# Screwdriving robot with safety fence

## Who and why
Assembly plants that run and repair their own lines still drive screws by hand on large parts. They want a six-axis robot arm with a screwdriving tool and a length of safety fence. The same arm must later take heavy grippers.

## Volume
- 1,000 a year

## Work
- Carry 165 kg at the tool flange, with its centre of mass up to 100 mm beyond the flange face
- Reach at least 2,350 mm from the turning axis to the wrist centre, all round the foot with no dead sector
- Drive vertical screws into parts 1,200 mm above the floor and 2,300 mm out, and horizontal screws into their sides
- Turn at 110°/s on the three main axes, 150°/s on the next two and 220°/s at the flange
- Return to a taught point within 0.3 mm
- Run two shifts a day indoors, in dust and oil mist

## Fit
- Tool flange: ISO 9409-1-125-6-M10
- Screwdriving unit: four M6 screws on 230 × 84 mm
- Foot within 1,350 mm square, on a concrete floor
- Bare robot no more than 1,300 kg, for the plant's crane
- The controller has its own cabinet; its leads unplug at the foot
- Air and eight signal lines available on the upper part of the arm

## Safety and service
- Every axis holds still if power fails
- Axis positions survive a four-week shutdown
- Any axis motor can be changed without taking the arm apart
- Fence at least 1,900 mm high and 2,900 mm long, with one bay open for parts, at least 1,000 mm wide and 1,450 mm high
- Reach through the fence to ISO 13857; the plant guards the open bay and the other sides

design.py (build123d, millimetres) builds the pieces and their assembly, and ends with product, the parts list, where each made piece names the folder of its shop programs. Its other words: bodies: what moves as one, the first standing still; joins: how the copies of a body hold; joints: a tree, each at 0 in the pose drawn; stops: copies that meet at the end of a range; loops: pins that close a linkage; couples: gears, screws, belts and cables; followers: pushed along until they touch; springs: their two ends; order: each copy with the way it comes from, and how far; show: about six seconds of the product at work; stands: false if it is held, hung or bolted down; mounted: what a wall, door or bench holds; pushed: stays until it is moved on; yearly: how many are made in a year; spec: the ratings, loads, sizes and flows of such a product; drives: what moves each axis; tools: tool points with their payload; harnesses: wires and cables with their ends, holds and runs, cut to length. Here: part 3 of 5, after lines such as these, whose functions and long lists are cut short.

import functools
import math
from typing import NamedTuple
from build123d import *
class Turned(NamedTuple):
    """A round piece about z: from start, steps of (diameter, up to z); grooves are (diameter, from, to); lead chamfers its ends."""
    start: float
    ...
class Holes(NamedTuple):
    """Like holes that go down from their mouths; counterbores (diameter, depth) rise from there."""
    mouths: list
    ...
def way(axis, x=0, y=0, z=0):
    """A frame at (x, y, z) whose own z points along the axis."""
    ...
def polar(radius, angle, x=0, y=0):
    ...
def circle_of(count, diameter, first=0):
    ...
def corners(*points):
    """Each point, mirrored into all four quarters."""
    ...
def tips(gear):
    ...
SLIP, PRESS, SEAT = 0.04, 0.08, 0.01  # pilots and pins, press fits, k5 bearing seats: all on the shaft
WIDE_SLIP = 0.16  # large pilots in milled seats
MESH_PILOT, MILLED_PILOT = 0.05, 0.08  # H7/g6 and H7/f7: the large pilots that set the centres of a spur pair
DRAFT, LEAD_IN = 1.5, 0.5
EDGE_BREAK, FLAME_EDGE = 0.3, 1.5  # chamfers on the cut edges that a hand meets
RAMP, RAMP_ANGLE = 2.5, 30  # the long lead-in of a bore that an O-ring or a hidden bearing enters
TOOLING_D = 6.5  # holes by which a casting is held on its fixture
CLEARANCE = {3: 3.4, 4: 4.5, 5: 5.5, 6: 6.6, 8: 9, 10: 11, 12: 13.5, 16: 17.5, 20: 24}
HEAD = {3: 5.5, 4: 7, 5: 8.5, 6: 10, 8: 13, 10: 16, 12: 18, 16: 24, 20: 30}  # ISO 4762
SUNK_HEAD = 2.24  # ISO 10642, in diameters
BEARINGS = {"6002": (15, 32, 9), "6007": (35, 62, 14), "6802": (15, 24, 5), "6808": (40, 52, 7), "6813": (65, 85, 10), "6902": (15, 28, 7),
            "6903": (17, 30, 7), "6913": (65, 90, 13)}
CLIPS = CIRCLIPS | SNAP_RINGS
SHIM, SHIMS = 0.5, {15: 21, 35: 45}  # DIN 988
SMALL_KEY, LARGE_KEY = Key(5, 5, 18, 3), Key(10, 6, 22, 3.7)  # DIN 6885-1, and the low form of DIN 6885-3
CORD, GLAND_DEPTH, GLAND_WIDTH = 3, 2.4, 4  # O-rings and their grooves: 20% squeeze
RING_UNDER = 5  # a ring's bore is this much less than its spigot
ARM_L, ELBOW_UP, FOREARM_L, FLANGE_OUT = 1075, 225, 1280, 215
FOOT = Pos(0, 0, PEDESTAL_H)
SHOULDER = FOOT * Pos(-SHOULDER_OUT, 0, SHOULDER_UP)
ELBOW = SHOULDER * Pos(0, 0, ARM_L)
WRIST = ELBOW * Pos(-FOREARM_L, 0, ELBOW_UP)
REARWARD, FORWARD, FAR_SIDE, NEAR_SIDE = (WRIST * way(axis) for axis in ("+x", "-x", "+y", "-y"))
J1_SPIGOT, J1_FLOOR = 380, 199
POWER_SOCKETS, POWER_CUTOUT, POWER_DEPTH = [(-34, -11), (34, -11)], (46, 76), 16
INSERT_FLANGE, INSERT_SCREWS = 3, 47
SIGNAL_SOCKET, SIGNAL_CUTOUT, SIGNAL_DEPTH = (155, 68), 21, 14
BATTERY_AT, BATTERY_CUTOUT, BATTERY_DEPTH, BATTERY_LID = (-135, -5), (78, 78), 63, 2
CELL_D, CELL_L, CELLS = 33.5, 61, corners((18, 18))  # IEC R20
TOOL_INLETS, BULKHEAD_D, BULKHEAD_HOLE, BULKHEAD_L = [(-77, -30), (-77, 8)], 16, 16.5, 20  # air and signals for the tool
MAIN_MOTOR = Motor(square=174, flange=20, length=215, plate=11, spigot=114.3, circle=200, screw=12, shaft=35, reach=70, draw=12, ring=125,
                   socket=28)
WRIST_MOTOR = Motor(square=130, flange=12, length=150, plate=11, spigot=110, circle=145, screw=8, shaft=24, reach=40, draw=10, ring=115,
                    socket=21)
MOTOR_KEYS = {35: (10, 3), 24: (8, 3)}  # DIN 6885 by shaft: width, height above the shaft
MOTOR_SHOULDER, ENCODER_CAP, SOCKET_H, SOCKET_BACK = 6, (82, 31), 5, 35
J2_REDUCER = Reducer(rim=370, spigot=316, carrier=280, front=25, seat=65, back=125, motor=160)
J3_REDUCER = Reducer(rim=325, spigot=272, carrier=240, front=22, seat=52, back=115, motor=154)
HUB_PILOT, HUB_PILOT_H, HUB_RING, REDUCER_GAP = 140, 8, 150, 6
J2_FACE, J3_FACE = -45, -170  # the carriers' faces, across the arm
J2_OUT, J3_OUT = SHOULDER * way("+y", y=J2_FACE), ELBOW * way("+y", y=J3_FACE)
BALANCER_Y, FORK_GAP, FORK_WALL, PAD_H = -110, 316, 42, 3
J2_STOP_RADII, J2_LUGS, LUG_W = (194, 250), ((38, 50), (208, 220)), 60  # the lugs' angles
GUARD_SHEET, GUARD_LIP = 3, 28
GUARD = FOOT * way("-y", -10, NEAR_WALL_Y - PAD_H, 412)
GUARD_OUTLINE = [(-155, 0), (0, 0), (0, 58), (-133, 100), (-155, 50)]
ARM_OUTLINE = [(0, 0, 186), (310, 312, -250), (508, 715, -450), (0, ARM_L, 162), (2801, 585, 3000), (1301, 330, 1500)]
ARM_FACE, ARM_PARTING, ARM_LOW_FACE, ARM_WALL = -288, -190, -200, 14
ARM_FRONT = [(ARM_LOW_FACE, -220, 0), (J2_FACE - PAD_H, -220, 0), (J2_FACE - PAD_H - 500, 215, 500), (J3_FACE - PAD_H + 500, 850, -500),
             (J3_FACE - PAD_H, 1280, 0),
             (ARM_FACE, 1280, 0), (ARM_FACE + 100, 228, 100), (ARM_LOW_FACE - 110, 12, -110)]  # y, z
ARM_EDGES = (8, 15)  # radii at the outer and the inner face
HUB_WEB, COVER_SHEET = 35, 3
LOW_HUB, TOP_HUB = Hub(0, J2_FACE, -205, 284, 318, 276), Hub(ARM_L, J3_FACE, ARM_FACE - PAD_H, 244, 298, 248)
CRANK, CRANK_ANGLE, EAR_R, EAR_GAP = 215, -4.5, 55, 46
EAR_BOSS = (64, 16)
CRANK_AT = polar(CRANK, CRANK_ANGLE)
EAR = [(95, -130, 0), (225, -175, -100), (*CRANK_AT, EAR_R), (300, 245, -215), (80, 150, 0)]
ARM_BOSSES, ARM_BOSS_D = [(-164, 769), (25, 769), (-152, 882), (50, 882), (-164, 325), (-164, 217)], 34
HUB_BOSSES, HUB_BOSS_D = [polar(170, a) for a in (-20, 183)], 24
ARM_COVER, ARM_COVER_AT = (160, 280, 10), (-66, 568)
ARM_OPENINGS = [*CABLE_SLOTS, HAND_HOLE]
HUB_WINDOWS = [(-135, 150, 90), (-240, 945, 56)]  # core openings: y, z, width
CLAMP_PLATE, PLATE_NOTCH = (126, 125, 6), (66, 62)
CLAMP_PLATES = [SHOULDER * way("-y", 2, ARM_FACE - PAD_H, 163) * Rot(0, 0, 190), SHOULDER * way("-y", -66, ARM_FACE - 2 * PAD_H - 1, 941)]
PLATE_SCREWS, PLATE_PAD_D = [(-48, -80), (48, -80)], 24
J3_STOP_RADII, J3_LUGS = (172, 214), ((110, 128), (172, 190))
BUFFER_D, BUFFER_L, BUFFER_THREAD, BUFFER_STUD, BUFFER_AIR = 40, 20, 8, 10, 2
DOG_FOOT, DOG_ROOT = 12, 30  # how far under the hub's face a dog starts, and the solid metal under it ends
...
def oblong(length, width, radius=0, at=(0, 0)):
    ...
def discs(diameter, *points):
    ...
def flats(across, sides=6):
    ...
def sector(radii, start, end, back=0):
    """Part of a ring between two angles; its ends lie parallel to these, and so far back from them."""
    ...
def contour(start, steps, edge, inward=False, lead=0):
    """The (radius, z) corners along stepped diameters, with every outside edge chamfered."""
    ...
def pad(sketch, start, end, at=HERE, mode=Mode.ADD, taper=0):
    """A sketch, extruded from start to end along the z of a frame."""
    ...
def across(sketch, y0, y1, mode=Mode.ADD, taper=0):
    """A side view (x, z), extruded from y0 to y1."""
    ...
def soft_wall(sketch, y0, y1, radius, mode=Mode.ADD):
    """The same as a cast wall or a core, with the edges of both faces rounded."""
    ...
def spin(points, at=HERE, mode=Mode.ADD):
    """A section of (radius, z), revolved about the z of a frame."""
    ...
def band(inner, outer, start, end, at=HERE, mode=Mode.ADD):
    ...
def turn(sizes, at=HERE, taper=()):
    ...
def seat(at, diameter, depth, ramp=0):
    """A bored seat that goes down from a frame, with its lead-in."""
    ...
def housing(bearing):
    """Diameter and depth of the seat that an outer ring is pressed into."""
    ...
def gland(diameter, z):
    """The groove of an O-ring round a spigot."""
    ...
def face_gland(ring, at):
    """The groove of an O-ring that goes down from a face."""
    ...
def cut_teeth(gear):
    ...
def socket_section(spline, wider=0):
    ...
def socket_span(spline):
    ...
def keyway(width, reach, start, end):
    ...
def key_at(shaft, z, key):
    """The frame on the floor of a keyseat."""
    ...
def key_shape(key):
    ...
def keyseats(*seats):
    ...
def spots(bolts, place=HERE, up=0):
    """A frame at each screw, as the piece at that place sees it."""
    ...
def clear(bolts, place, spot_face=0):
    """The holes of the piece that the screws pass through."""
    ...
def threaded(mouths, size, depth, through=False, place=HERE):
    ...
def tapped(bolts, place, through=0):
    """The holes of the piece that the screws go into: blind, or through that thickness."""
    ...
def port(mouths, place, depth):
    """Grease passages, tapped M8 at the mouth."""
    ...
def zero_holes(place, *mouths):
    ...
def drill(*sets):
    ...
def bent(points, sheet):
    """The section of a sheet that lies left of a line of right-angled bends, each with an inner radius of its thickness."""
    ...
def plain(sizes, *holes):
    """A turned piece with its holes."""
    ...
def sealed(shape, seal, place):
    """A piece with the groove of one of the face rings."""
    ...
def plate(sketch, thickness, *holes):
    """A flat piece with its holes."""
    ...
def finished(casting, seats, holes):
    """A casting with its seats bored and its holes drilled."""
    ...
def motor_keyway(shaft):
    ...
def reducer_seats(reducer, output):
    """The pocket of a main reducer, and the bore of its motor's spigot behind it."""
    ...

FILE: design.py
GUARD_HOLES = [clear(GUARD_BOLTS, GUARD)]


def make_cable_guard():
    """A side plate with a lip folded over the harness."""
    start, end = (Vector(p) for p in GUARD_OUTLINE[2:4])
    with BuildPart() as guard:
        pad(outline(GUARD_OUTLINE), 0, GUARD_SHEET)
        lip = bent([(GUARD_SHEET, -0.5), (GUARD_SHEET, 2 * GUARD_SHEET), (GUARD_SHEET - GUARD_LIP, 2 * GUARD_SHEET)], GUARD_SHEET)
        pad(lip, GUARD_SHEET, (end - start).length - GUARD_SHEET, Plane(start, (0, 0, 1), end - start).location)
        drill(*GUARD_HOLES)
    return guard.part


CLAMP_HOLES = [clear(CLAMP_BOLTS[0], CLAMPS[0])]
CLAMP_SECTION = [(-CLAMP_W / 2, 0), (-CONDUIT_D / 2, 0), (-CONDUIT_D / 2, CONDUIT_D), (CONDUIT_D / 2, CONDUIT_D), (CONDUIT_D / 2, 0),
                 (CLAMP_W / 2, 0)]


def make_cable_clamp():
    with BuildPart() as clamp:
        across(bent(CLAMP_SECTION, CLAMP_SHEET), -CLAMP_L / 2, CLAMP_L / 2)
        drill(*CLAMP_HOLES)
    return clamp.part


# ---------------------------------------------------------------- Lower arm
ARM_SEATS = [*((way("+y", 0, hub.inner, hub.z), HUB_PILOT, HUB_PILOT_H + 2) for hub in (LOW_HUB, TOP_HUB)),
             (SHOULDER.inverse() * CRANK_SEAT, PIVOT_D + 1, 14), (way("+y", CRANK_AT[0], J2_FACE - 2 * PAD_H, CRANK_AT[1]), PIVOT_D, 140)]
ARM_HOLES = [clear(J2_HUB_BOLTS, SHOULDER), clear(J3_HUB_BOLTS, SHOULDER),
             *(tapped(b, SHOULDER) for b in (LOW_COVER_BOLTS, TOP_COVER_BOLTS, CRANK_BOLTS, *PLATE_BOLTS)),
             threaded([way("-y", x, ARM_FACE - PAD_H, z) for x, z in ARM_BOSSES], 10, 10),
             threaded(BUFFERS, BUFFER_THREAD, BUFFER_STUD + 2, place=SHOULDER), port(VENTS[1:3], SHOULDER, HUB_WEB - HUB_PILOT_H - 2),
             zero_holes(SHOULDER, ZEROS["J2"][1], ZEROS["J3"][0]), tapped(ARM_COVER_BOLTS, SHOULDER, ARM_WALL)]


def dog_outline(dog, margin=0):
    """At its foot, from where the draft brings it to size at the buffers' middle."""
    margin += (dog.top - BUFFER_D / 2 - 1 - dog.hub.inner + DOG_FOOT) * math.tan(math.radians(DRAFT))
    return Pos(0, dog.hub.z) * sector((dog.radii[0] - margin, dog.radii[1] + margin), dog.start, dog.end, BUFFER_L + BUFFER_AIR - margin)


def arm_skin():
    with BuildPart() as arm:
        for y in (ARM_FACE - 10, 0):
            across(outline(ARM_OUTLINE), ARM_PARTING, y, taper=DRAFT)
        pad(outline(ARM_FRONT), -300, 300, way("+x"), KEEP)
        rims = [e for face in arm.faces() if abs(face.normal_at().Y) < 0.1 for e in face.edges() if abs((e % 0.5).Y) < 0.9]
        fillet([e for e in rims if e.center().Y < ARM_PARTING - 1], ARM_EDGES[0])
        rims = [e for face in arm.faces() if abs(face.normal_at().Y) < 0.1 for e in face.edges() if abs((e % 0.5).Y) < 0.9]
        fillet([e for e in rims if e.center().Y > ARM_PARTING + 1], ARM_EDGES[1])
        # The balancer's crank
        for y in (ARM_LOW_FACE + 1, J2_FACE - 2 * PAD_H):
            across(outline(EAR), ARM_PARTING, y, taper=DRAFT)
        across(discs(PIN_SEAT_D + 8, CRANK_AT), ARM_PARTING, ARM_LOW_FACE - PAD_H, taper=DRAFT)
        # Hubs, the lower one let into the slope of the outer face
        spin([(0, ARM_FACE - 10), (LOW_HUB.cover / 2 + 7, ARM_FACE - 10), (LOW_HUB.cover / 2 + 4, LOW_HUB.outer + 3),
              (0, LOW_HUB.outer + 3)], way("+y"), CUT)
        for hub in (LOW_HUB, TOP_HUB):
            across(discs(hub.boss, (0, hub.z)), hub.inner - 10, hub.inner, taper=DRAFT)
            across(discs(hub.cover, (0, hub.z)), hub.outer + 10, hub.outer, taper=DRAFT)
        # Bosses for equipment and for the clamp plates, and the dogs that carry the buffers
        across(discs(ARM_BOSS_D, *ARM_BOSSES), ARM_FACE + 10, ARM_FACE - PAD_H, taper=DRAFT)
        across(discs(HUB_BOSS_D, *HUB_BOSSES), ARM_PARTING, LOW_HUB.outer + 1, taper=DRAFT)
        for bolts in PLATE_BOLTS:
            pad(discs(PLATE_PAD_D, *bolts.points), -16, 0, SHOULDER.inverse() * bolts.at, taper=DRAFT)
        for dog in DOGS:
            across(dog_outline(dog), dog.hub.inner - DOG_FOOT, dog.top, taper=DRAFT)
    return arm.part


def arm_room():
    """The hollow of the beam, which opens into both hubs and the two cable slots."""
    with BuildPart() as room:
        across(outline(ARM_OUTLINE, ARM_WALL + 3), ARM_FACE, 0)
        front = [(y + math.copysign(ARM_WALL, ARM_PARTING - y) * (not r), z, r) for y, z, r in ARM_FRONT]
        pad(outline(front, ARM_WALL), -300, 300, way("+x"), KEEP)
        pad(oblong(600, 600), 90, ARM_L - 70, mode=KEEP)
        for hub in (LOW_HUB, TOP_HUB):
            across(discs(hub.cover + 2 * ARM_WALL + 12 if hub is LOW_HUB else hub.cover, (0, hub.z)), ARM_FACE, 0, CUT)
        for dog in DOGS:
            root = dog._replace(radii=(dog.hub.cover / 2, dog.radii[1]))
            across(dog_outline(root, ARM_WALL), dog.hub.inner - DOG_ROOT, dog.hub.inner, CUT)
        for hub, (y, z, width) in zip((LOW_HUB, TOP_HUB), HUB_WINDOWS):
            pad(oblong(100, width, 20, (-55, y)), z - 60, z + 60)
            across(discs(hub.recess, (0, hub.z)), hub.outer, hub.inner - HUB_WEB)
        for slot in ARM_OPENINGS:
            across(outline(slot), ARM_FACE, ARM_FACE + 2 * ARM_WALL)
    return room.part


def eye_room():
    """The gap between the crank's two ears."""
    with BuildPart() as room:
        gap = outline(EAR, -10) - outline(ARM_OUTLINE, -1) + discs(2 * EYE_R + 12, CRANK_AT)
        across(gap, BALANCER_Y - EAR_GAP / 2 - EAR_BOSS[1], BALANCER_Y + EAR_GAP / 2)
        across(discs(EAR_BOSS[0], CRANK_AT), BALANCER_Y - EAR_GAP / 2, ARM_LOW_FACE, CUT)
    return room.part


def make_lower_arm():
    with BuildPart() as arm:
        add(arm_skin())
        add([arm_room(), eye_room()], mode=CUT)
    return finished(arm.part, ARM_SEATS, ARM_HOLES)


SHOULDER_COVER_HOLES, ELBOW_COVER_HOLES, ARM_COVER_HOLES = ([clear(bolts, bolts.at)]
                                                            for bolts in (LOW_COVER_BOLTS, TOP_COVER_BOLTS, ARM_COVER_BOLTS))


def make_shoulder_cover():
    return plate(discs(LOW_HUB.cover), COVER_SHEET, *SHOULDER_COVER_HOLES)


def make_elbow_cover():
    return plate(discs(TOP_HUB.cover), COVER_SHEET, *ELBOW_COVER_HOLES)


def make_arm_cover():
    return plate(oblong(*ARM_COVER), COVER_SHEET, *ARM_COVER_HOLES)


CLAMP_PLATE_HOLES = [clear(PLATE_BOLTS[0], CLAMP_PLATES[0]), tapped(CLAMP_BOLTS[1], CLAMP_PLATES[0], CLAMP_PLATE[2])]


def clamp_plate_blank():
    tail = CLAMP_L / 2 - CLAMP_PLATE[1]
    return oblong(*CLAMP_PLATE[:2], 3, (0, tail + CLAMP_PLATE[1] / 2)) - oblong(PLATE_NOTCH[0], 2 * PLATE_NOTCH[1], 12, (0, tail))


def make_clamp_plate():
    return plate(clamp_plate_blank(), CLAMP_PLATE[2], *CLAMP_PLATE_HOLES)


# ---------------------------------------------------------------- Balancer
CASE_BUSHES = [way("+x", CASE_BOSS_OUT), way("-x", -CASE_BOSS_OUT)]
CASE_SEATS = [(way("-z", z=CASE_FRONT), CASE_PILOT, 8), (Pos(0, 0, CASE_REAR + PAD_H), CASE_HATCH, CASE_END_WALL + PAD_H + 1),
              *((at, EYE_BORE, 24) for at in CASE_BUSHES)]

CASE_HOLES = [tapped(HEAD_BOLTS, BALANCER), tapped(HATCH_BOLTS, BALANCER, CASE_END_WALL + PAD_H)]


def case_skin():
    with BuildPart() as case:
        spin([(0, CASE_FRONT), (CASE_CORNERS / 2, CASE_FRONT), (CASE_CORNERS / 2, CASE_LUGS[0]), (CASE_CORNERS / 2 - 6, CASE_LUGS[1] - 6),
              (CASE_D / 2 - 4, CASE_LUGS[1]), (0, CASE_LUGS[1])])
        pad(oblong(CASE_D + 2, CASE_D + 2), CASE_FRONT, 0, mode=KEEP)
        spin([(0, CASE_FRONT), (CASE_D / 2, CASE_FRONT), (CASE_D / 2 - CASE_ROUND, CASE_REAR - CASE_ROUND, CASE_ROUND), (0, CASE_REAR)])
        pad(discs(CASE_COVER.outside[1][0]), CASE_REAR, CASE_REAR + PAD_H)
        for at in CASE_BUSHES:
            pad(discs(CASE_BOSS_D), -20, 0, at, taper=DRAFT)
        for y, z in CASE_PADS:
            pad(discs(CASE_PAD_D), 60, CASE_PAD_OUT, way("-x", 0, y, z), taper=DRAFT)
    return case.part


def case_room():
    with BuildPart() as room:
        end, radius = CASE_REAR - CASE_END_WALL, CASE_ROUND - 14
        spin([(0, CASE_FRONT), (CASE_BORE / 2, CASE_FRONT), (CASE_BORE / 2 - radius, end - radius, radius), (0, end)])
    return room.part


def make_balancer_case():
    return finished(case_skin() - case_room(), CASE_SEATS, CASE_HOLES)


HEAD_SEATS = [(at, 50, GUIDE_BUSH.end - HEAD_FRONT + 0.5) for at in (way("-z", z=HEAD_FRONT), Pos(0, 0, GUIDE_BUSH.end))]
HEAD_HOLES = [clear(HEAD_BOLTS, BALANCER),
              Holes([way("-z", x, y, HEAD_FRONT) for x, y in BREATHERS], TOOLING_D, HEAD_BOSSES[1][1] - HEAD_FRONT)]
HEAD_SPIGOT_H = 6


def head_outline():
    return discs(CASE_CORNERS + 2) & oblong(CASE_D + 4, CASE_D + 4)


def head_casting():
    with BuildPart() as head:
        for z in (HEAD_FRONT, CASE_FRONT):
            pad(head_outline(), SPRING_SEAT, z, taper=DRAFT)
        turn(Turned(CASE_FRONT - 1, [(CASE_PILOT - 2 * WIDE_SLIP, CASE_FRONT + HEAD_SPIGOT_H)]))
        pad(discs(HEAD_POCKET + 3), CASE_FRONT + HEAD_SPIGOT_H, SPRING_SEAT, mode=CUT, taper=DRAFT)
        for diameter, z in HEAD_BOSSES:
            pad(discs(diameter), SPRING_SEAT, z, taper=DRAFT)
    return head.part


def make_balancer_head():
    return finished(head_casting(), HEAD_SEATS, HEAD_HOLES)


HATCH_HOLES = [clear(HATCH_BOLTS, BALANCER), threaded([JACK_HOLE], 10, CASE_COVER.end - CASE_COVER.start, True)]


def make_balancer_cover():
    return plain(CASE_COVER, *HATCH_HOLES)


def make_guide_bush():
    return plain(GUIDE_BUSH)


def make_balancer_rod():
    return plain(ROD)


def make_spring_plate():
    return plain(SPRING_PLATE)


EYE_OUTLINE = [(0, 0, EYE_R), (EYE_NECK_W / 2 + EYE_WAIST, EYE_R + 1, -EYE_WAIST), (EYE_NECK_W / 2, EYE_NECK), (-EYE_NECK_W / 2, EYE_NECK),
               (-EYE_NECK_W / 2 - EYE_WAIST, EYE_R + 1, -EYE_WAIST)]
EYE_BUSHES = [way("+x", EYE_W / 2), way("-x", -EYE_W / 2)]
EYE_HOLES = [threaded([Pos(0, 0, EYE_NECK)], 24, 50, True)]


def make_rod_eye():
    with BuildPart() as eye:
        pad(outline(EYE_OUTLINE), -EYE_W / 2, EYE_W / 2, way("+x"))
        for at in EYE_BUSHES:
            seat(at, EYE_BORE, EYE_W / 2)
        drill(*EYE_HOLES)
    return eye.part


def coil(spring):
    with BuildPart() as tube:
        band(spring.outer - 2 * spring.wire, spring.outer, 0, spring.fitted)
    return tube.part


def make_inner_spring():
    return coil(SPRINGS["Inner spring"])


def make_middle_spring():
    return coil(SPRINGS["Middle spring"])


def make_outer_spring():
    return coil(SPRINGS["Outer spring"])


def make_pivot_bush():
    return plain(PIVOT_BUSH)


def pin_holes(pin, outlet):
    """The screw holes, and a plugged grease passage down the middle and out at the side."""
    passage = threaded([Pos(0, 0, pin.end)], 10, pin.end - outlet)._replace(tap_depth=12)
    return [clear(CRANK_BOLTS, CRANK_SEAT), passage, Holes([way("+y", 0, PIVOT_D / 2, outlet)], 4, PIVOT_D / 2 - 1)]


def make_trunnion_pin():
    return plain(TRUNNION_PIN, *pin_holes(TRUNNION_PIN, TRUNNION_GREASE))


def make_crank_pin():
    return plain(CRANK_PIN, *pin_holes(CRANK_PIN, CRANK_GREASE))


# ---------------------------------------------------------------- Elbow and forearm
SHAFT_LINE = ELBOW.inverse() * REARWARD
ELBOW_FACES = (J3_FACE + J3_REDUCER.seat, J3_FACE + J3_REDUCER.motor - J3_PAD_H)
ELBOW_SEATS = [*reducer_seats(J3_REDUCER, ELBOW.inverse() * J3_OUT),
               (SHAFT_LINE * way("-z", z=CASE_FACE), GEAR_CASE_BORE, GEAR_FLOOR - CASE_FACE),
               (SHAFT_LINE * way("-z", z=GEAR_FLOOR), *BEARINGS["6002"][1:], RAMP),
               *((SHAFT_LINE * Pos(*at, MOTOR_FACE), WRIST_MOTOR.spigot, MOTOR_SHOULDER) for at in WRIST_MOTOR_AT.values())]
RING_RELIEF = Holes([SHAFT_LINE * way("-z", z=J6_SHAFT.end)], 27, 2)
ELBOW_HOLES = [*(tapped(b, ELBOW)
                 for b in (J3_CASE_BOLTS, FOREARM_BOLTS, BRACKET_BOLTS, *(MOTOR_BOLTS[axis] for axis in ("J3", *MOTOR_ANGLE)))),
               port(NIPPLES[2:3], ELBOW, 27), port([NIPPLES[3], VENTS[3]], ELBOW, 54), threaded(TIE_POSTS[1:], 6, 15, place=ELBOW),
               zero_holes(ELBOW, ZEROS["J3"][1]), tapped(OUTLET_BOLTS, ELBOW),
               Holes([SHAFT_LINE * Pos(*polar(WRIST_MOTOR.circle / 2, angle + side, *WRIST_MOTOR_AT[axis]), MOTOR_FACE)
                      for side in (-90, 90) for axis, angle in MOTOR_ANGLE.items()], TOOLING_D, MOTOR_FACE - CASE_FACE),
               Holes([spots(J3_CASE_BOLTS, ELBOW)[k] for k in ELBOW_TOOLING], TOOLING_D, ELBOW_FACES[1] - ELBOW_FACES[0])]


def web_root():
    """The fillet round the web, as far as the motors' plate and the rib under it reach."""
    with BuildPart() as root:
        across(outline(ELBOW_WEB), *ELBOW_FACES)
        pad(discs(2 * ELBOW_D), MOTOR_PLATE, MOTOR_FACE, SHAFT_LINE)
        fillet(root.edges(Select.NEW).group_by(Axis.X)[-1].sort_by(Axis.Z)[1:], WEB_FILLET)
        backing = outline(MOTOR_PLATE_OUTLINE) + Pos(0, -ELBOW_UP) * outline(ELBOW_RIB)
        pad(backing, MOTOR_FACE, MOTOR_FACE + WEB_FILLET, SHAFT_LINE, KEEP)
    return root.part


def elbow_casting():
    with BuildPart() as elbow:
        near, far = ELBOW_FACES
        spin([(0, near), (ELBOW_D / 2, near), (ELBOW_D / 2 - 16, far - 16, 16), (0, far)], way("+y"))
        across(outline(ELBOW_WEB), near, far)
        fillet(elbow.edges(Select.NEW).sort_by(Axis.Z)[-1], DRUM_FILLET)
        add(web_root())
        across(oblong(*J3_PAD), far, far + J3_PAD_H)
        for lug in J3_LUGS:
            across(sector(J3_STOP_RADII, *lug), J3_LUG_Y, near + LUG_W)
        # The gear case, which swells round each pinion toward the motors' plate
        spin(GEAR_CASE, SHAFT_LINE)
        for at in WRIST_MOTOR_AT.values():
            spin(PINION_BOSS, SHAFT_LINE * Pos(*at))
        pad(outline(MOTOR_PLATE_OUTLINE), MOTOR_PLATE, MOTOR_FACE, SHAFT_LINE)
        pad(oblong(EYE_BOLT_PAD[0], 30, 5, (0, EYE_BOLT_PAD[2] - 15)), CASE_FACE, CASE_FACE + EYE_BOLT_PAD[1], SHAFT_LINE)
        across(outline(SIDE_BOSS), *SIDE_BOSS_Y)
        rim = outline(MOTOR_PLATE_OUTLINE, -1) - outline(MOTOR_PLATE_OUTLINE, SEAM_DEPTH)
        pad(rim & oblong(*SEAM_SPAN, at=SEAM_AT), *PLATE_SEAM, SHAFT_LINE, CUT)
        pad(oblong(2 * SEAM_DEPTH, PAD_NOTCH[0], at=(-MOTOR_PLATE_SIDE, PAD_NOTCH[1])), PLATE_SEAM[0], MOTOR_FACE, SHAFT_LINE, CUT)
        for span in ELBOW_RIBS_X:
            pad(outline(ELBOW_RIB), *span, way("+x"))
        across(outline(ELBOW_PAD), ELBOW_PAD_Y, near + 10)
        across(outline(ELBOW_EAR), *ELBOW_EAR_Y)
        across(outline(WEB_ROOM), near + WEB_WALL, far - PAD_H - WEB_WALL, CUT)
        soft_wall(outline(WEB_SLOT), far - PAD_H - WEB_WALL - WEB_SLOT_W, far - PAD_H - WEB_WALL, SLOT_FILLET, CUT)
        pad(discs(GEAR_CHAMBER[0]), *GEAR_CHAMBER[1:], SHAFT_LINE, CUT)
        for axis, gear in PINION_GEARS.items():
            pad(discs(tips(gear) + 2 * PINION_GAP, WRIST_MOTOR_AT[axis]), PINION_FLOORS[axis], MOTOR_FACE, SHAFT_LINE, CUT)
    return elbow.part


def make_elbow_housing():
    return finished(elbow_casting(), ELBOW_SEATS, [*ELBOW_HOLES, RING_RELIEF])


BRACKET_HOLES = [clear(BRACKET_BOLTS, BRACKET), tapped(CLAMP_BOLTS[3], BRACKET, BRACKET_SHEET)]
BRACKET_STEP = 3 * BRACKET_SHEET + 2


def make_elbow_bracket():
    """An angle whose shelf carries the last clamp; the harness goes on through a window in its bend."""
    length, height = BRACKET_SIZE
    with BuildPart() as bracket:
        pad(bent([(0, BRACKET_SHELF[1]), (0, 0), (height, 0)], BRACKET_SHEET), 0, BRACKET_SHELF[0], way("+x"))
        pad(oblong(length, height - BRACKET_STEP, at=(length / 2, (height + BRACKET_STEP) / 2)), 0, BRACKET_SHEET)
        pad(oblong(BRACKET_WINDOW[0], 2 * BRACKET_WINDOW[1], at=(BRACKET_SHELF[0] / 2, 0)), 0, BRACKET_SHELF[1] - CLAMP_L, mode=CUT)
        drill(*BRACKET_HOLES)
    return bracket.part


OUTLET_HOLES = [clear(OUTLET_BOLTS, OUTLET), Holes(TOOL_OUTLETS, BULKHEAD_HOLE, OUTLET_SHEET)]


def make_outlet_bracket():
    with BuildPart() as bracket:
        pad(bent([(0, OUTLET_LEGS[1]), (0, 0), (OUTLET_LEGS[0], 0)], OUTLET_SHEET), -OUTLET_H / 2, OUTLET_H / 2)
        drill(*OUTLET_HOLES)
    return bracket.part


FOREARM_SEATS = [(way("-z", z=FOREARM_FRONT), J4_SPIGOT, J4_FLOOR - FOREARM_FRONT, RAMP), (way("-z", z=J4_WALL), *SHAFT_SEALS["J4"][1:]),
                 (Pos(0, 0, FOREARM[-1][1]), RETAINER[1] + 2, FOREARM[-1][1] - J4_SHOULDER), (Pos(0, 0, J4_SHOULDER), *BEARINGS["6913"][1:]),
                 (Pos(0, 0, J4_BEARING), SHAFT_SEALS["J4"][1], J4_BEARING - SEALS_AT["J4"])]
FOREARM_HOLES = [clear(FOREARM_BOLTS, REARWARD), tapped(J4_CASE_BOLTS, REARWARD, FOREARM[1][1] - FOREARM_FRONT),
                 tapped(RETAINER_BOLTS, REARWARD), port([NIPPLES[4], VENTS[4]], REARWARD, 37), zero_holes(REARWARD, ZEROS["J4"][0]),
                 threaded([way("+y", side * (FOREARM_BOSS[1] - FOREARM_BOSS[0]) / 2, FOREARM_BOSS[2], z)
                           for z in FOREARM_BOSSES for side in (-1, 1)], 8, 12)]  # for the clamps of a tool's hoses


def forearm_skin(section):
    with BuildPart() as tube:
        start, end, width, height = LABEL_PAD
        spin([(0, start), (FOREARM_D / 2 - 1, start), (FOREARM_D / 2 + height, start + 3), (FOREARM_D / 2 + height, end - 3),
              (FOREARM_D / 2 - 1, end), (0, end)])
        pad(oblong(2 * FOREARM_D, width), start, end, mode=KEEP)
        spin([(0, section[0][1]), *section, (0, section[-1][1])])
        for z in FOREARM_BOSSES:
            width, length, top = FOREARM_BOSS
            pad(outline([(side * (length - width) / 2, 0, width / 2) for side in (-1, 1)]), 55, top, way("+y", z=z), taper=DRAFT)
    return tube.part


def forearm_room():
    with BuildPart() as room:
        spin([(0, FOREARM_FRONT), (FOREARM_ROOM[0][0], FOREARM_FRONT), *FOREARM_ROOM[1:], (FOREARM_ROOM[-1][0], FOREARM[-1][1]),
              (0, FOREARM[-1][1])])
    return room.part


def make_forearm():
    with BuildPart() as tube:
        add(forearm_skin(FOREARM) - forearm_room())
        band(2 * WASHER_SEAT[0], 2 * FOREARM[6][0] + 2, FOREARM[6][1], WASHER_SEAT[1], mode=CUT)
        chamfer(tube.edges().filter_by(GeomType.CIRCLE).group_by(SortBy.RADIUS)[-1], EDGE_BREAK)
    return sealed(finished(tube.part, FOREARM_SEATS, FOREARM_HOLES), "Forearm seal", REARWARD)


RETAINER_HOLES = [clear(RETAINER_BOLTS, RETAINER_BOLTS.at)]


def retainer_blank():
    return discs(RETAINER[1]) - discs(RETAINER[0])


def make_bearing_retainer():
    return plate(retainer_blank(), RETAINER[2], *RETAINER_HOLES)


LARGE_MITRE_KEY, SMALL_MITRE_KEY = (35, 57, LARGE_KEY), (15, 27.5, SMALL_KEY)
SIDE_KEY, J6_SHAFT_KEY = (15, 90.5, SMALL_KEY), (15, 1105.5, SMALL_KEY)


def seal_taper():
    """It rises from the hob's relief to the J4 tube's full diameter, and leads the tube under both lips, ISO 6194-1"""
    (spline, step), (land, _), *_ = J4_TUBE.outside
    return [(spline / 2, J4_SPLINE.end + RUN_OUT), (land / 2, step)]


def make_j4_tube():
    with BuildPart() as tube:
        turn(J4_TUBE, taper=seal_taper())
        cut_teeth(J4_SPLINE)
        cut_teeth(WHEEL_SPLINES["J4"])
    return tube.part


def make_j5_tube():
    with BuildPart() as tube:
        turn(J5_TUBE)
        pad(socket_section(J5_SPLINE), *socket_span(J5_SPLINE), mode=CUT)
        cut_teeth(WHEEL_SPLINES["J5"])
    return tube.part


CENTRE_HOLE = [(0, -2), (2 * math.tan(math.radians(30)), 0), (0, 0)]  # for the tailstock
J6_SHAFT_HOLES = [Holes([way("-z", z=J6_SHAFT.start)], 12, 26, blind=True, countersink=17)]


def make_j6_shaft():
    """It lies between the floor of its bearing's seat and the end of the quill."""
    with BuildPart() as shaft:
        turn(J6_SHAFT)
        keyseats(J6_SHAFT_KEY)
        spin(CENTRE_HOLE, Pos(0, 0, J6_SHAFT.end), CUT)
        drill(*J6_SHAFT_HOLES)
        pad(socket_section(J6_SPLINE), *socket_span(J6_SPLINE), mode=CUT)
    return shaft.part


# ---------------------------------------------------------------- Wrist
WRIST_SEATS = [(way("+x", WRIST_FLANGE[2]), CARTRIDGE_RIM + CARTRIDGE_AIR, WRIST_FLANGE[2] - CARTRIDGE_SEAT),
               (way("+x", CARTRIDGE_SEAT), CARTRIDGE_D, CARTRIDGE_SEAT - NECK_SEAT + 1), (way("+y", y=WRIST_DISC[2]), WRIST_ROOM, 10),
               (way("-y", y=WRIST_HEAD[1]), SLEEVE_BORE, WRIST_ROOM_FLOOR - WRIST_HEAD[1] + 1)]
WRIST_HOLES = [clear(WRIST_BOLTS, WRIST, 22), tapped(J5_HUB_BOLTS, WRIST, WRIST_DISC[2] - WRIST_DISC[1]), port(VENTS[5:7], WRIST, 18),
               tapped(CROSS_BOLTS, WRIST, WRIST_ROOM_FLOOR - WRIST_HEAD[1]), zero_holes(WRIST, ZEROS["J4"][1], ZEROS["J5"][0]),
               tapped(CARTRIDGE_BOLTS, WRIST)]


def wrist_casting():
    with BuildPart() as body:
        # A rib with sloping flanks blends the head into the neck, and rises to a pad beyond the sweep of the fork
        spin(NECK_PAD_CONE, way("+x"))
        across(outline(NECK_PAD), 0, -WRIST_FLATS / 2, KEEP)
        pad(outline(NECK_RIB), 0, NECK_RIB_END, way("+x"))
        spin(WRIST_NECK, way("+x"))
        for diameter, start, end in (WRIST_FLANGE, WRIST_COLLAR):
            pad(discs(diameter) & oblong(WRIST_FLATS, diameter + 2), start, end, way("+x"))
        for diameter, start, end in (WRIST_HEAD, WRIST_DISC):
            spin([(0, start), (diameter / 2 - 10, start + 10, 10), (diameter / 2, end), (0, end)], way("+y"))
        across(discs(WRIST_ROOM - 3), WRIST_ROOM_FLOOR, WRIST_DISC[2] - 9, CUT)
        pad(discs(NECK_ROOM), 0, NECK_SEAT, way("+x"), CUT)
    return body.part


def make_wrist_body():
    return finished(wrist_casting(), WRIST_SEATS, WRIST_HOLES)


CARTRIDGE_HOLES = [clear(CARTRIDGE_BOLTS, REARWARD, 10)]


def make_bevel_cartridge():
    return plain(BEVEL_CARTRIDGE, *CARTRIDGE_HOLES)


def make_j5_quill():
    with BuildPart() as quill:
        turn(J5_QUILL)
        keyseats(LARGE_MITRE_KEY)
        cut_teeth(J5_SPLINE)
    return quill.part


def make_j6_quill():
    with BuildPart() as quill:
        turn(J6_QUILL)
        keyseats(SMALL_MITRE_KEY)
        cut_teeth(J6_SPLINE)
    return quill.part


def make_cross_shaft():
    with BuildPart() as shaft:
        turn(CROSS_SHAFT)
        keyseats(SMALL_MITRE_KEY, SIDE_KEY)
    return shaft.part


CROSS_SLEEVE_HOLES, BRIDGE_SLEEVE_HOLES = [clear(CROSS_BOLTS, NEAR_SIDE)], [clear(BRIDGE_BOLTS, BRIDGE_AT)]


def sleeve_walls(sizes):
    """Outside and bore. The seal's land starts with a taper, over which the lip rides as the sleeve goes in."""
    *spigot, (_, shoulder), (radius, _), end, edge = contour(sizes.start, sizes.outside, sizes.edge)
    lead = (radius - SEAL_LEAD_D / 2) / math.tan(math.radians(SEAL_LEAD_ANGLE))
    bore = contour(sizes.start, sizes.inside, sizes.edge, inward=True)
    return [*spigot, (SEAL_LEAD_D / 2, shoulder), (radius, shoulder + lead), end, edge], bore


def make_cross_sleeve():
    outside, bore = sleeve_walls(CROSS_SLEEVE)
    with BuildPart() as sleeve:
        spin(outside + bore[::-1])
        drill(*CROSS_SLEEVE_HOLES)
    return sleeve.part


def make_bridge_sleeve():
    with BuildPart() as sleeve:
        turn(BRIDGE_SLEEVE)
        pad(oblong(SLEEVE_FLATS, 2 * SLEEVE_FLATS), BRIDGE_SLEEVE.start, BRIDGE_SLEEVE.end, mode=KEEP)
        drill(*BRIDGE_SLEEVE_HOLES)
    return sleeve.part


def make_idler_pin():
    return plain(IDLER_PIN)


TILT_SEATS = [(way("+y", y=DRUM_Y[1]), J5_SPIGOT, DRUM_Y[1] - DRUM_Y[0] + 1, RAMP), (way("-x", -TILT_FACE), J6_SPIGOT, 8),
              (way("-y", y=SIDE_FLOOR), *housing("6813")), (way("-y", y=-FORK_BEARING), FORK_SEAL[1], FORK_BEARING + SIDE_Y[1] + 1),
              (way("-y", -2 * SIDE_CENTRES, SIDE_FLOOR), SLEEVE_BORE, 47)]

TILT_HOLES = [tapped(J5_CASE_BOLTS, WRIST, DRUM_Y[1] - DRUM_Y[0]), *(tapped(b, WRIST) for b in (J6_CASE_BOLTS, SIDE_BOLTS, BRIDGE_BOLTS)),
              port(NIPPLES[6:], WRIST, 68), port(VENTS[7:], WRIST, 26), zero_holes(WRIST, ZEROS["J5"][1], ZEROS["J6"][0]),
              Holes([way("-y", -SIDE_CENTRES, SIDE_FLOOR)], 12, SIDE_Y[1] - SIDE_FLOOR, reamed=True)]


def tilt_casting():
    """A fork: the J5 drum on the far side, the case of the side gears on the near side, and the J6 seat between."""
    with BuildPart() as fork:
        spin(TILT_BRIDGE, way("-x"))
        across(outline(SIDE_CHEEK), *SIDE_Y)
        across(discs(CROSS_BOSS_D - 2, (-2 * SIDE_CENTRES, 0)), SIDE_Y[1], 0)
        across(discs(DRUM_D) + oblong(TILT_WEB[0], 2 * TILT_WEB[1], 10, (-TILT_WEB[0] / 2, 0)), *DRUM_Y)
        across(oblong(TILT_BLOCK[0] - 8, TILT_BLOCK[1], 8, (TILT_BLOCK[0] / 2 - TILT_FACE + 4, 0)), TILT_BLOCK[2], DRUM_Y[0])
        across(discs(BRIDGE_ROOM + 1, (-2 * SIDE_CENTRES, 0)), -35, -8, CUT)
        pad(discs(BRIDGE_ROOM), 2 * SIDE_CENTRES, TILT_FACE, way("-x"), CUT)
    return fork.part


def side_gland():
    return outline(SIDE_POCKET, -SIDE_RING_OUT - SIDE_GLAND[0] / 2) - outline(SIDE_POCKET, SIDE_GLAND[0] / 2 - SIDE_RING_OUT)


def make_tilt_housing():
    with BuildPart() as fork:
        add(tilt_casting())
        across(outline(SIDE_POCKET), SIDE_Y[0], SIDE_FLOOR, CUT)
        across(side_gland(), SIDE_Y[0], SIDE_Y[0] + SIDE_GLAND[1], CUT)
    return finished(fork.part, TILT_SEATS, TILT_HOLES)


SIDE_COVER_HOLES = [clear(SIDE_BOLTS, SIDE_BOLTS.at)]


def make_side_cover():
    return plate(outline(SIDE_CHEEK, SIDE_MARGIN), SIDE_SHEET, *SIDE_COVER_HOLES)


DRUM_CAP_HOLES = [clear(J5_CASE_BOLTS, FAR_SIDE)._replace(depth=9), port(NIPPLES[5:6], FAR_SIDE, 8)]


def make_drum_cap():
    return plain(DRUM_CAP, *DRUM_CAP_HOLES)


TOOL_FLANGE_HOLES = [clear(FLANGE_BOLTS, FORWARD, 17), tapped(ADAPTER_BOLTS, FORWARD, 20), zero_holes(FORWARD, ZEROS["J6"][1]),
                     Holes([Pos(*FLANGE_DOWEL, FLANGE_OUT)], 10, 11, blind=True, reamed=True)]


def make_tool_flange():
    return plain(TOOL_FLANGE, *TOOL_FLANGE_HOLES)


# ---------------------------------------------------------------- Tool
ADAPTER_HOLES = [clear(ADAPTER_BOLTS._replace(sunk=ADAPTER_END - FLANGE_OUT - ADAPTER_BOLTS.grip), FORWARD),
                 tapped(TOOL_BOLTS, FORWARD, 15)]


def dowel_slot():
    return outline([(side * DOWEL_SLOT_PLAY, 0, DOWEL_SLOT_W / 2) for side in (-1, 1)])


def adapter_casting():
    with BuildPart() as spool:
        turn(ADAPTER)
        for angle in ADAPTER_RIBS:
            pad(outline(ADAPTER_RIB), -ADAPTER_RIB_W / 2, ADAPTER_RIB_W / 2, Rot(0, 0, angle) * way("-y"))
    return spool.part


def make_adapter():
    """A ribbed spool; screws and key reach the rear flange through the front one."""
    with BuildPart() as spool:
        add(adapter_casting())
        pad(dowel_slot(), 0, DOWEL_SLOT_DEPTH, DOWEL_SLOT_FLOOR, CUT)
        drill(*ADAPTER_HOLES)
    return spool.part


BACK_PLATE_HOLES = [clear(TOOL_BOLTS, TOOL_BOLTS.at)]
BACK_PLATE_SEATS = [(way("-z"), TOOL_PILOT, 7)]


def back_plate_blank():
    return oblong(BACK_PLATE[0], BACK_PLATE[0], BACK_CORNER)


def make_tool_back_plate():
    with BuildPart() as back:
        pad(back_plate_blank(), 0, BACK_PLATE[1])
        chamfer(back.faces().filter_by(Axis.Z).edges(), EDGE_BREAK)
    return finished(back.part, BACK_PLATE_SEATS, BACK_PLATE_HOLES)


SHELF_AT = TOOL * Pos(-BACK_PLATE[1] - SHELF[0] / 2, 0, SHELF_UP)
SHELF_HOLES = [tapped(DRIVER_BOLTS, SHELF_AT, SHELF[2])]


def make_tool_shelf():
    return plate(oblong(*SHELF[:2]), SHELF[2], *SHELF_HOLES)


def make_tool_sole():
    return plate(oblong(SOLE_L, SHELF[1]), SHELF[2])


def make_tool_gusset():
    return plate(outline(TOOL_GUSSET), GUSSET_SHEET)


def make_tool_doubler():
    return plate(oblong(*DOUBLER[:2], 4), DOUBLER[2])


# ---------------------------------------------------------------- Fence
POST_L = POST_TOP - POST_CAP - POST_FOOT[1]
POST_HOLES = [Holes([way(axis, side * POST / 2, ANGLE_Y + ANGLE_POST_HOLE, z - POST_FOOT[1])
                     for z in sorted({round(at.position.Z) for at in ANGLES})
                     for axis, side in (("+x", 1), ("-x", -1))], RIVET_NUTS[6][0], POST_WALL)]


def make_post():
    with BuildPart() as post:
        pad(oblong(POST, POST, POST_R) - oblong(POST - 2 * POST_WALL, POST - 2 * POST_WALL, POST_R - POST_WALL), 0, POST_L)
        drill(*POST_HOLES)
    return post.part


def post_foot_blank():
    return oblong(POST_FOOT[0], POST_FOOT[0], 8) - discs(CLEARANCE[12], *FOOT_HOLES)


def make_post_foot():
    return plate(post_foot_blank(), POST_FOOT[1])


def frame_tube(length, *holes):
    """A mitred tube along x; its long side looks up."""
    with BuildPart() as tube:
        across(outline([(TUBE - length / 2, -TUBE / 2), (length / 2 - TUBE, -TUBE / 2), (length / 2, TUBE / 2), (-length / 2, TUBE / 2)]),
               -TUBE / 2, TUBE / 2)
        pad(oblong(TUBE - 2 * TUBE_WALL, TUBE - 2 * TUBE_WALL), -length, length, way("+x"), CUT)
        drill(*holes)
    return tube.part


def stile_holes(height):
    nuts = Holes([way("-y", end * HUNG_AT[height] + z, -TUBE / 2) for end in (-1, 1) for _, z in ANGLE_PANEL_HOLES], RIVET_NUTS[5][0],
                 TUBE_WALL)
    return [nuts, Holes([way("+y", end * STILE_VENTS, TUBE / 2) for end in (-1, 1)], 8, TUBE_WALL)] if height == TALL else [nuts]


def make_wide_rail():
    return frame_tube(WIDE)


def make_narrow_rail():
    return frame_tube(NARROW)


def make_tall_stile():
    return frame_tube(TALL, *stile_holes(TALL))


def make_short_stile():
    return frame_tube(SHORT, *stile_holes(SHORT))


ANGLE_HOLES = [Holes([way("-y", x, 0, z) for x, z in ANGLE_PANEL_HOLES], CLEARANCE[6], ANGLE_SHEET),
               Holes([way("-x", y=ANGLE_POST_HOLE)], CLEARANCE[6], ANGLE_SHEET)]


def make_panel_bracket():
    with BuildPart() as bracket:
        pad(bent([(0, ANGLE_LEGS[1]), (0, 0), (ANGLE_LEGS[0], 0)], ANGLE_SHEET), -ANGLE_H / 2, ANGLE_H / 2)
        drill(*ANGLE_HOLES)
    return bracket.part


# ---------------------------------------------------------------- Bought: screws, rings and bearings
@functools.cache
def screw(norm, size, length):
    with BuildPart() as bolt:
        shank = [(0, -length), (size / 2 - 0.5, -length), (size / 2, 0.5 - length)]
        if norm == "ISO4762":
            top, head = size, [(size / 2, 0), (HEAD[size] / 2, 0), (HEAD[size] / 2, 0.9 * size), (0.45 * HEAD[size], size)]
        elif norm == "ISO7380":
            top, head = 0.55 * size, [(size / 2, 0), (0.87 * size, 0), (0.8 * size, 0.25 * size), (0.4 * size, 0.55 * size)]
        elif norm == "ISO10642":
            top, head = 0, [(size / 2, size * (1 - SUNK_HEAD) / 2), (SUNK_HEAD * size / 2, 0)]
        else:
            top, head = 0, [(size / 2, 0)]
        spin([*shank, *head, (0, top)])
        pad(flats(size * (0.8 if norm == "ISO4762" else 0.6)), top, top - 0.45 * size, mode=CUT)
    return bolt.part


def screws(*sets):
    return [at * screw(bolts.norm, bolts.size, bolts.length) for bolts in sets for at in spots(bolts, up=bolts.head)]


@functools.cache
def washer(bore, outside, thickness):
    return plate(discs(outside) - discs(bore), thickness)


def washers(*sets):
    return [at * washer(*bolts.washer) for bolts in sets for at in spots(bolts, up=bolts.grip)]


def shim(shaft):
    return washer(shaft + 0.1, SHIMS[shaft], SHIM)


def dowel(diameter, length):
    return plain(Turned(0, [(diameter, length)], edge=1))


def rivet_nut(size):
    with BuildPart() as nut:
        band(size, RIVET_NUTS[size][0], -RIVET_NUTS[size][1], 0)
    return nut.part


@functools.cache
def race(number, outer=False):
    bore, outside, width = BEARINGS[number]
    wall = 0.32 * (outside - bore)
    with BuildPart() as ring:
        if outer:
            turn(Turned(0, [(outside, width)], [(outside - wall, 0.5), (bore + wall + 0.06, width - 0.5), (outside - wall, width)], edge=0.3))
            band(bore + wall / 2 + 0.06, outside - wall, width / 3 + 0.03, 2 * width / 3 - 0.03)
        else:
            turn(Turned(0, [(bore + wall, width)], [(bore, width)], edge=0.3))
            band(bore + wall / 2, outside - wall, width / 3, 2 * width / 3, mode=CUT)
    return ring.part


@functools.cache
def circlip(clip):
    *diameters, thickness = CLIPS[clip]
    bore, outside = sorted(diameters)
    return plate(discs(outside) - discs(bore) - oblong(outside, bore / 5, at=(-outside / 2, 0)), thickness)


@functools.cache
def o_ring(bore):
    with BuildPart() as seal:
        Torus((bore + CORD) / 2, CORD / 2)
    return seal.part


def face_ring(at, bore):
    return at * Pos(0, 0, GLAND_DEPTH / 2) * o_ring(bore)


def face_seal(name):
    face, bore = FACE_RINGS[name]
    return face_ring(face * way("-z"), bore)


def spigot_ring(at, spigot, z):
    return at * Pos(0, 0, z) * o_ring(spigot - RING_UNDER)


def make_side_seal():
    with BuildPart() as seal:
        path = outline(SIDE_POCKET, -SIDE_RING_OUT).wire()
        sweep(Plane(path @ 0, z_dir=path % 0) * discs(SIDE_CORD), path)
    return seal.part


def lip_seal(shaft, outside, width, dust_lip=False):
    """Its closed back lies at z = 0, and the grease beyond its open side."""
    with BuildPart() as seal:
        lip, rim = shaft / 2, outside / 2
        heel = [(lip + 1.5, 2), (lip - 0.1, 0.5), (lip - 0.1, 0)] if dust_lip else [(lip + 1.5, 0)]
        spin([*heel, (rim, 0), (rim, width), (rim - 1.5, width), (rim - 1.5, 2), (lip + 2.5, 2), (lip + 2, width - 1),
              (lip - 0.2, width - 2)])
    return seal.part


@functools.cache
def parallel_key(key):
    return plate(key_shape(key), key.height)


def keys(frames, *seats):
    return [at * key_at(*sizes) * parallel_key(sizes[2]) for at in frames for sizes in seats]


def standoff(size, across_flats, length, stud, socket):
    """A negative stud is a second socket."""
    with BuildPart() as post:
        pad(flats(across_flats), 0, length)
        pad(discs(size), 0, -stud, mode=Mode.ADD if stud > 0 else CUT)
        pad(discs(size), length, length - socket, mode=CUT)
    return post.part


def make_grease_nipple():
    with BuildPart() as nipple:
        spin([(0, -6), (4, -6), (4, 3), (2.4, 4), (2.4, 6), (3.2, 8), (2, 11), (0, 11)])
        pad(flats(10), 0, 3.5)
    return nipple.part


def make_buffer():
    return plain(Turned(-BUFFER_STUD, [(BUFFER_THREAD, 0), (BUFFER_D, BUFFER_L)], edge=1))


def make_rod_nut():
    with BuildPart() as nut:
        pad(flats(36) - discs(24), 0, 21.5)
        band(24, 33.8, 21.5, 28.7)
    return nut.part


# ---------------------------------------------------------------- Bought: servomotors, z rearward from the flange
def motor_room(motor):
    """The diameter of the rotor, and where the brake behind it starts and ends."""
    return 0.56 * motor.square, motor.length - 45, motor.length - 12


def power_socket(motor):
    return way("+y", 0, motor.square / 2 + SOCKET_H, motor.length - SOCKET_BACK)


def encoder_socket(motor):
    return way("+y", 0, ENCODER_CAP[0] / 2 + SOCKET_H, motor.length + motor.plate + ENCODER_CAP[1] / 2)


def motor_stator(motor):
    rotor, brake, end = motor_room(motor)
    with BuildPart() as stator:
        pad(oblong(motor.square, motor.square, 10), 0, motor.flange)
        pad(flats(motor.square, 8), motor.flange, motor.length)
        turn(Turned(1 - MOTOR_SHOULDER, [(motor.spigot - MESH_PILOT, 1)]))
        face_gland(motor.ring, way("-z"))
        pad(oblong(motor.socket + 8, motor.socket + 8, 3), -SOCKET_H, 0, power_socket(motor))
        journal = motor.shaft / 2 + 5.03
        spin([(0, -MOTOR_SHOULDER), (journal, -MOTOR_SHOULDER), (journal, 24), (rotor / 2 + 0.8, 24), (rotor / 2 + 0.8, brake),
              (rotor / 2 + 15, brake),
              (rotor / 2 + 15, end), (10.03, end), (10.03, motor.length), (0, motor.length)], mode=CUT)
        pad(discs(CLEARANCE[motor.screw], *circle_of(4, motor.circle, 45)), 0, motor.flange, mode=CUT)
    return stator.part


def motor_rotor(motor):
    rotor, brake, _ = motor_room(motor)
    width, height = MOTOR_KEYS[motor.shaft]
    with BuildPart() as shaft:
        turn(Turned(-motor.reach, [(motor.shaft, -MOTOR_SHOULDER), (motor.shaft + 10, 24.1), (motor.shaft + 18, 30), (rotor, brake - 6),
                                   (20, motor.length + 20)]))
        pad(oblong(2 * height, width - SLIP, at=(motor.shaft / 2, 0)), 3 - motor.reach, -MOTOR_SHOULDER - 4)
        pad(discs(motor.draw), -motor.reach, 28 - motor.reach, mode=CUT)
    return shaft.part


def motor_brake(motor):
    rotor, brake, end = motor_room(motor)
    return plain(Turned(brake, [(rotor + 30, end)], [(22, end)]))


def motor_encoder(motor):
    with BuildPart() as cap:
        back = motor.length + motor.plate
        pad(flats(motor.square, 8), motor.length, back)
        pad(flats(ENCODER_CAP[0], 8), back, back + ENCODER_CAP[1])
        chamfer(cap.edges().group_by(Axis.Z)[-1], 2)
        pad(discs(20), -SOCKET_H, 0, encoder_socket(motor))
        pad(discs(22), motor.length, motor.length + 22, mode=CUT)
    return cap.part


# ---------------------------------------------------------------- Bought: cycloidal reducers, each a case, a carrier and an input
SPIGOT_RINGS = {"J1": (FOOT, J1_SPIGOT, 206), "J2": (J2_OUT, J2_REDUCER.spigot, J2_REDUCER.seat + 8),
                "J3": (J3_OUT, J3_REDUCER.spigot, J3_REDUCER.seat + 8),
                "J4": (REARWARD, J4_SPIGOT, 293), "J5": (FAR_SIDE, J5_SPIGOT, 86)}


def reducer_case(axis, sizes, *holes):
    with BuildPart() as case:
        turn(sizes)
        gland(*SPIGOT_RINGS[axis][1:])
        drill(*holes)
    return case.part


def main_case(axis, r, holes):
    return reducer_case(axis, Turned(REDUCER_GAP, [(r.spigot, r.front), (r.rim, r.seat), (r.spigot - WIDE_SLIP, r.back)],
                                     [(r.carrier + 0.1, r.back)], edge=1), holes)


def main_carrier(r, holes):
    with BuildPart() as carrier:
        turn(Turned(-HUB_PILOT_H, [(HUB_PILOT - WIDE_SLIP, 0), (r.carrier + 6, REDUCER_GAP - 0.1), (r.carrier, r.back + 0.1),
                                   (r.carrier + 6, r.back + 3)], [(56.1, r.back + 3)], edge=1))
        face_gland(HUB_RING, way("-z"))
        drill(holes)
    return carrier.part


def make_input_gear():
    """The input of the J2 and J3 reducers, bored for the motor's shaft."""
    tip = -MAIN_MOTOR.reach
    with BuildPart() as gear:
        turn(Turned(tip - 30, [(56, -MOTOR_SHOULDER)], [(CLEARANCE[12], tip - 2), (MAIN_MOTOR.shaft, -MOTOR_SHOULDER)]))
        keyway(*motor_keyway(MAIN_MOTOR.shaft), tip, -MOTOR_SHOULDER)
    return gear.part


def make_j5_case():
    access = Holes([Pos(*p, J5_CASE.end) for p in J5_HUB_BOLTS.points], 18, 4)
    return sealed(reducer_case("J5", J5_CASE, clear(J5_CASE_BOLTS, FAR_SIDE), access), "Drum cap seal", FAR_SIDE)


def make_j6_case():
    with BuildPart() as case:
        turn(J6_CASE)
        pad(oblong(J6_FLATS, 2 * J6_FLATS), J6_CASE.start, J6_CASE.end, mode=KEEP)
        drill(clear(J6_CASE_BOLTS, FORWARD, 11))
    return sealed(case.part, "J6 case seal", FORWARD)


def make_j4_input():
    with BuildPart() as sleeve:
        turn(J4_INPUT)
        pad(socket_section(J4_SPLINE), J4_INPUT.inside[0][1], J4_INPUT.end, mode=CUT)
    return sleeve.part


def keyed(sizes, key):
    with BuildPart() as shaft:
        turn(sizes)
        keyseats(key)
    return shaft.part


# ---------------------------------------------------------------- Bought: sockets and batteries, z outward from the panel
def insert_flange(cutout):
    return oblong(cutout[0] + 8, 2 * INSERT_SCREWS + 12, 4) - discs(CLEARANCE[4], (0, INSERT_SCREWS), (0, -INSERT_SCREWS))


def panel_insert(cutout, depth, pockets, pocket_depth):
    with BuildPart() as insert:
        pad(insert_flange(cutout), 0, INSERT_FLANGE)
        pad(oblong(cutout[0] - 1, cutout[1] - 1, 3), 0, -depth)
        pad(pockets, *pocket_depth, mode=CUT)
    return insert.part


def make_power_socket():
    return panel_insert(POWER_CUTOUT, POWER_DEPTH, oblong(34, 64, 3), (INSERT_FLANGE, -9))


def make_battery_case():
    return panel_insert(BATTERY_CUTOUT, BATTERY_DEPTH, discs(CELL_D + 0.5, *CELLS), (INSERT_FLANGE, INSERT_FLANGE - CELL_L))


def make_signal_socket():
    return plain(Turned(-SIGNAL_DEPTH, [(20, 0), (30, 4)], [(0, -4), (16, 4)]))


def bulkhead(mouth, bore):
    """A feed-through; its inner socket is left off"""
    with BuildPart() as union:
        turn(Turned(-BULKHEAD_L, [(BULKHEAD_D, 0), (15, 14)], [(bore, 5), (mouth, 14)]))
        pad(flats(19) - discs(14), 0, 4)
    return union.part


def make_post_cap():
    with BuildPart() as cap:
        pad(oblong(POST, POST, POST_R), 0, POST_CAP)
        pad(oblong(POST - 2 * POST_WALL, POST - 2 * POST_WALL, POST_R - POST_WALL) - oblong(POST - 4 * POST_WALL, POST - 4 * POST_WALL, 2),
            0, -15)
    return cap.part


def mesh(width, height):
    """Welded wire mesh, cut to the inside of a frame."""
    spans = (width - 2 * TUBE, height - 2 * TUBE)
    gaps = []
    for span in spans:
        count = round(span / MESH_PITCH)
        edges = [-span / 2, *((k - (count - 1) / 2) * MESH_PITCH + side * MESH_WIRE / 2 for k in range(count) for side in (-1, 1)),
                 span / 2]
        edges[0], edges[-1] = edges[0] + 1, edges[-1] - 1
        gaps.append(list(zip(edges[::2], edges[1::2])))
    openings = [Wire.make_polygon([(x0, y0), (x1, y0), (x1, y1), (x0, y1)]) for x0, x1 in gaps[0] for y0, y1 in gaps[1]]
    with BuildPart() as net:
        across(Face(oblong(*spans).wire(), openings), -MESH_WIRE / 2, MESH_WIRE / 2)
    return net.part


# ---------------------------------------------------------------- Bought: the screwdriving unit, in the tool's frame
BIT, CYLINDER = way("+x", z=BIT_UP), way("+x", z=CYLINDER_UP)
FEED_TUBE = Pos(-372, 0, BIT_UP + 10) * Rot(0, -FEED_ANGLE, 0) * way("+x")
NOSE_TIP, FEED_TUBE_L = -415, 168
MOTOR_LID, MOTOR_LID_AT, LID_SCREWS = (165, 34, 3), way("-y", 36.5, -25, BIT_UP + 5), corners((77, 12))
SLIDE_SCREW_AT = way("-y", -90, -24, CYLINDER_UP - 2)
SENSOR_AT = (76, 15)  # the depth sensor stands beside the cylinder
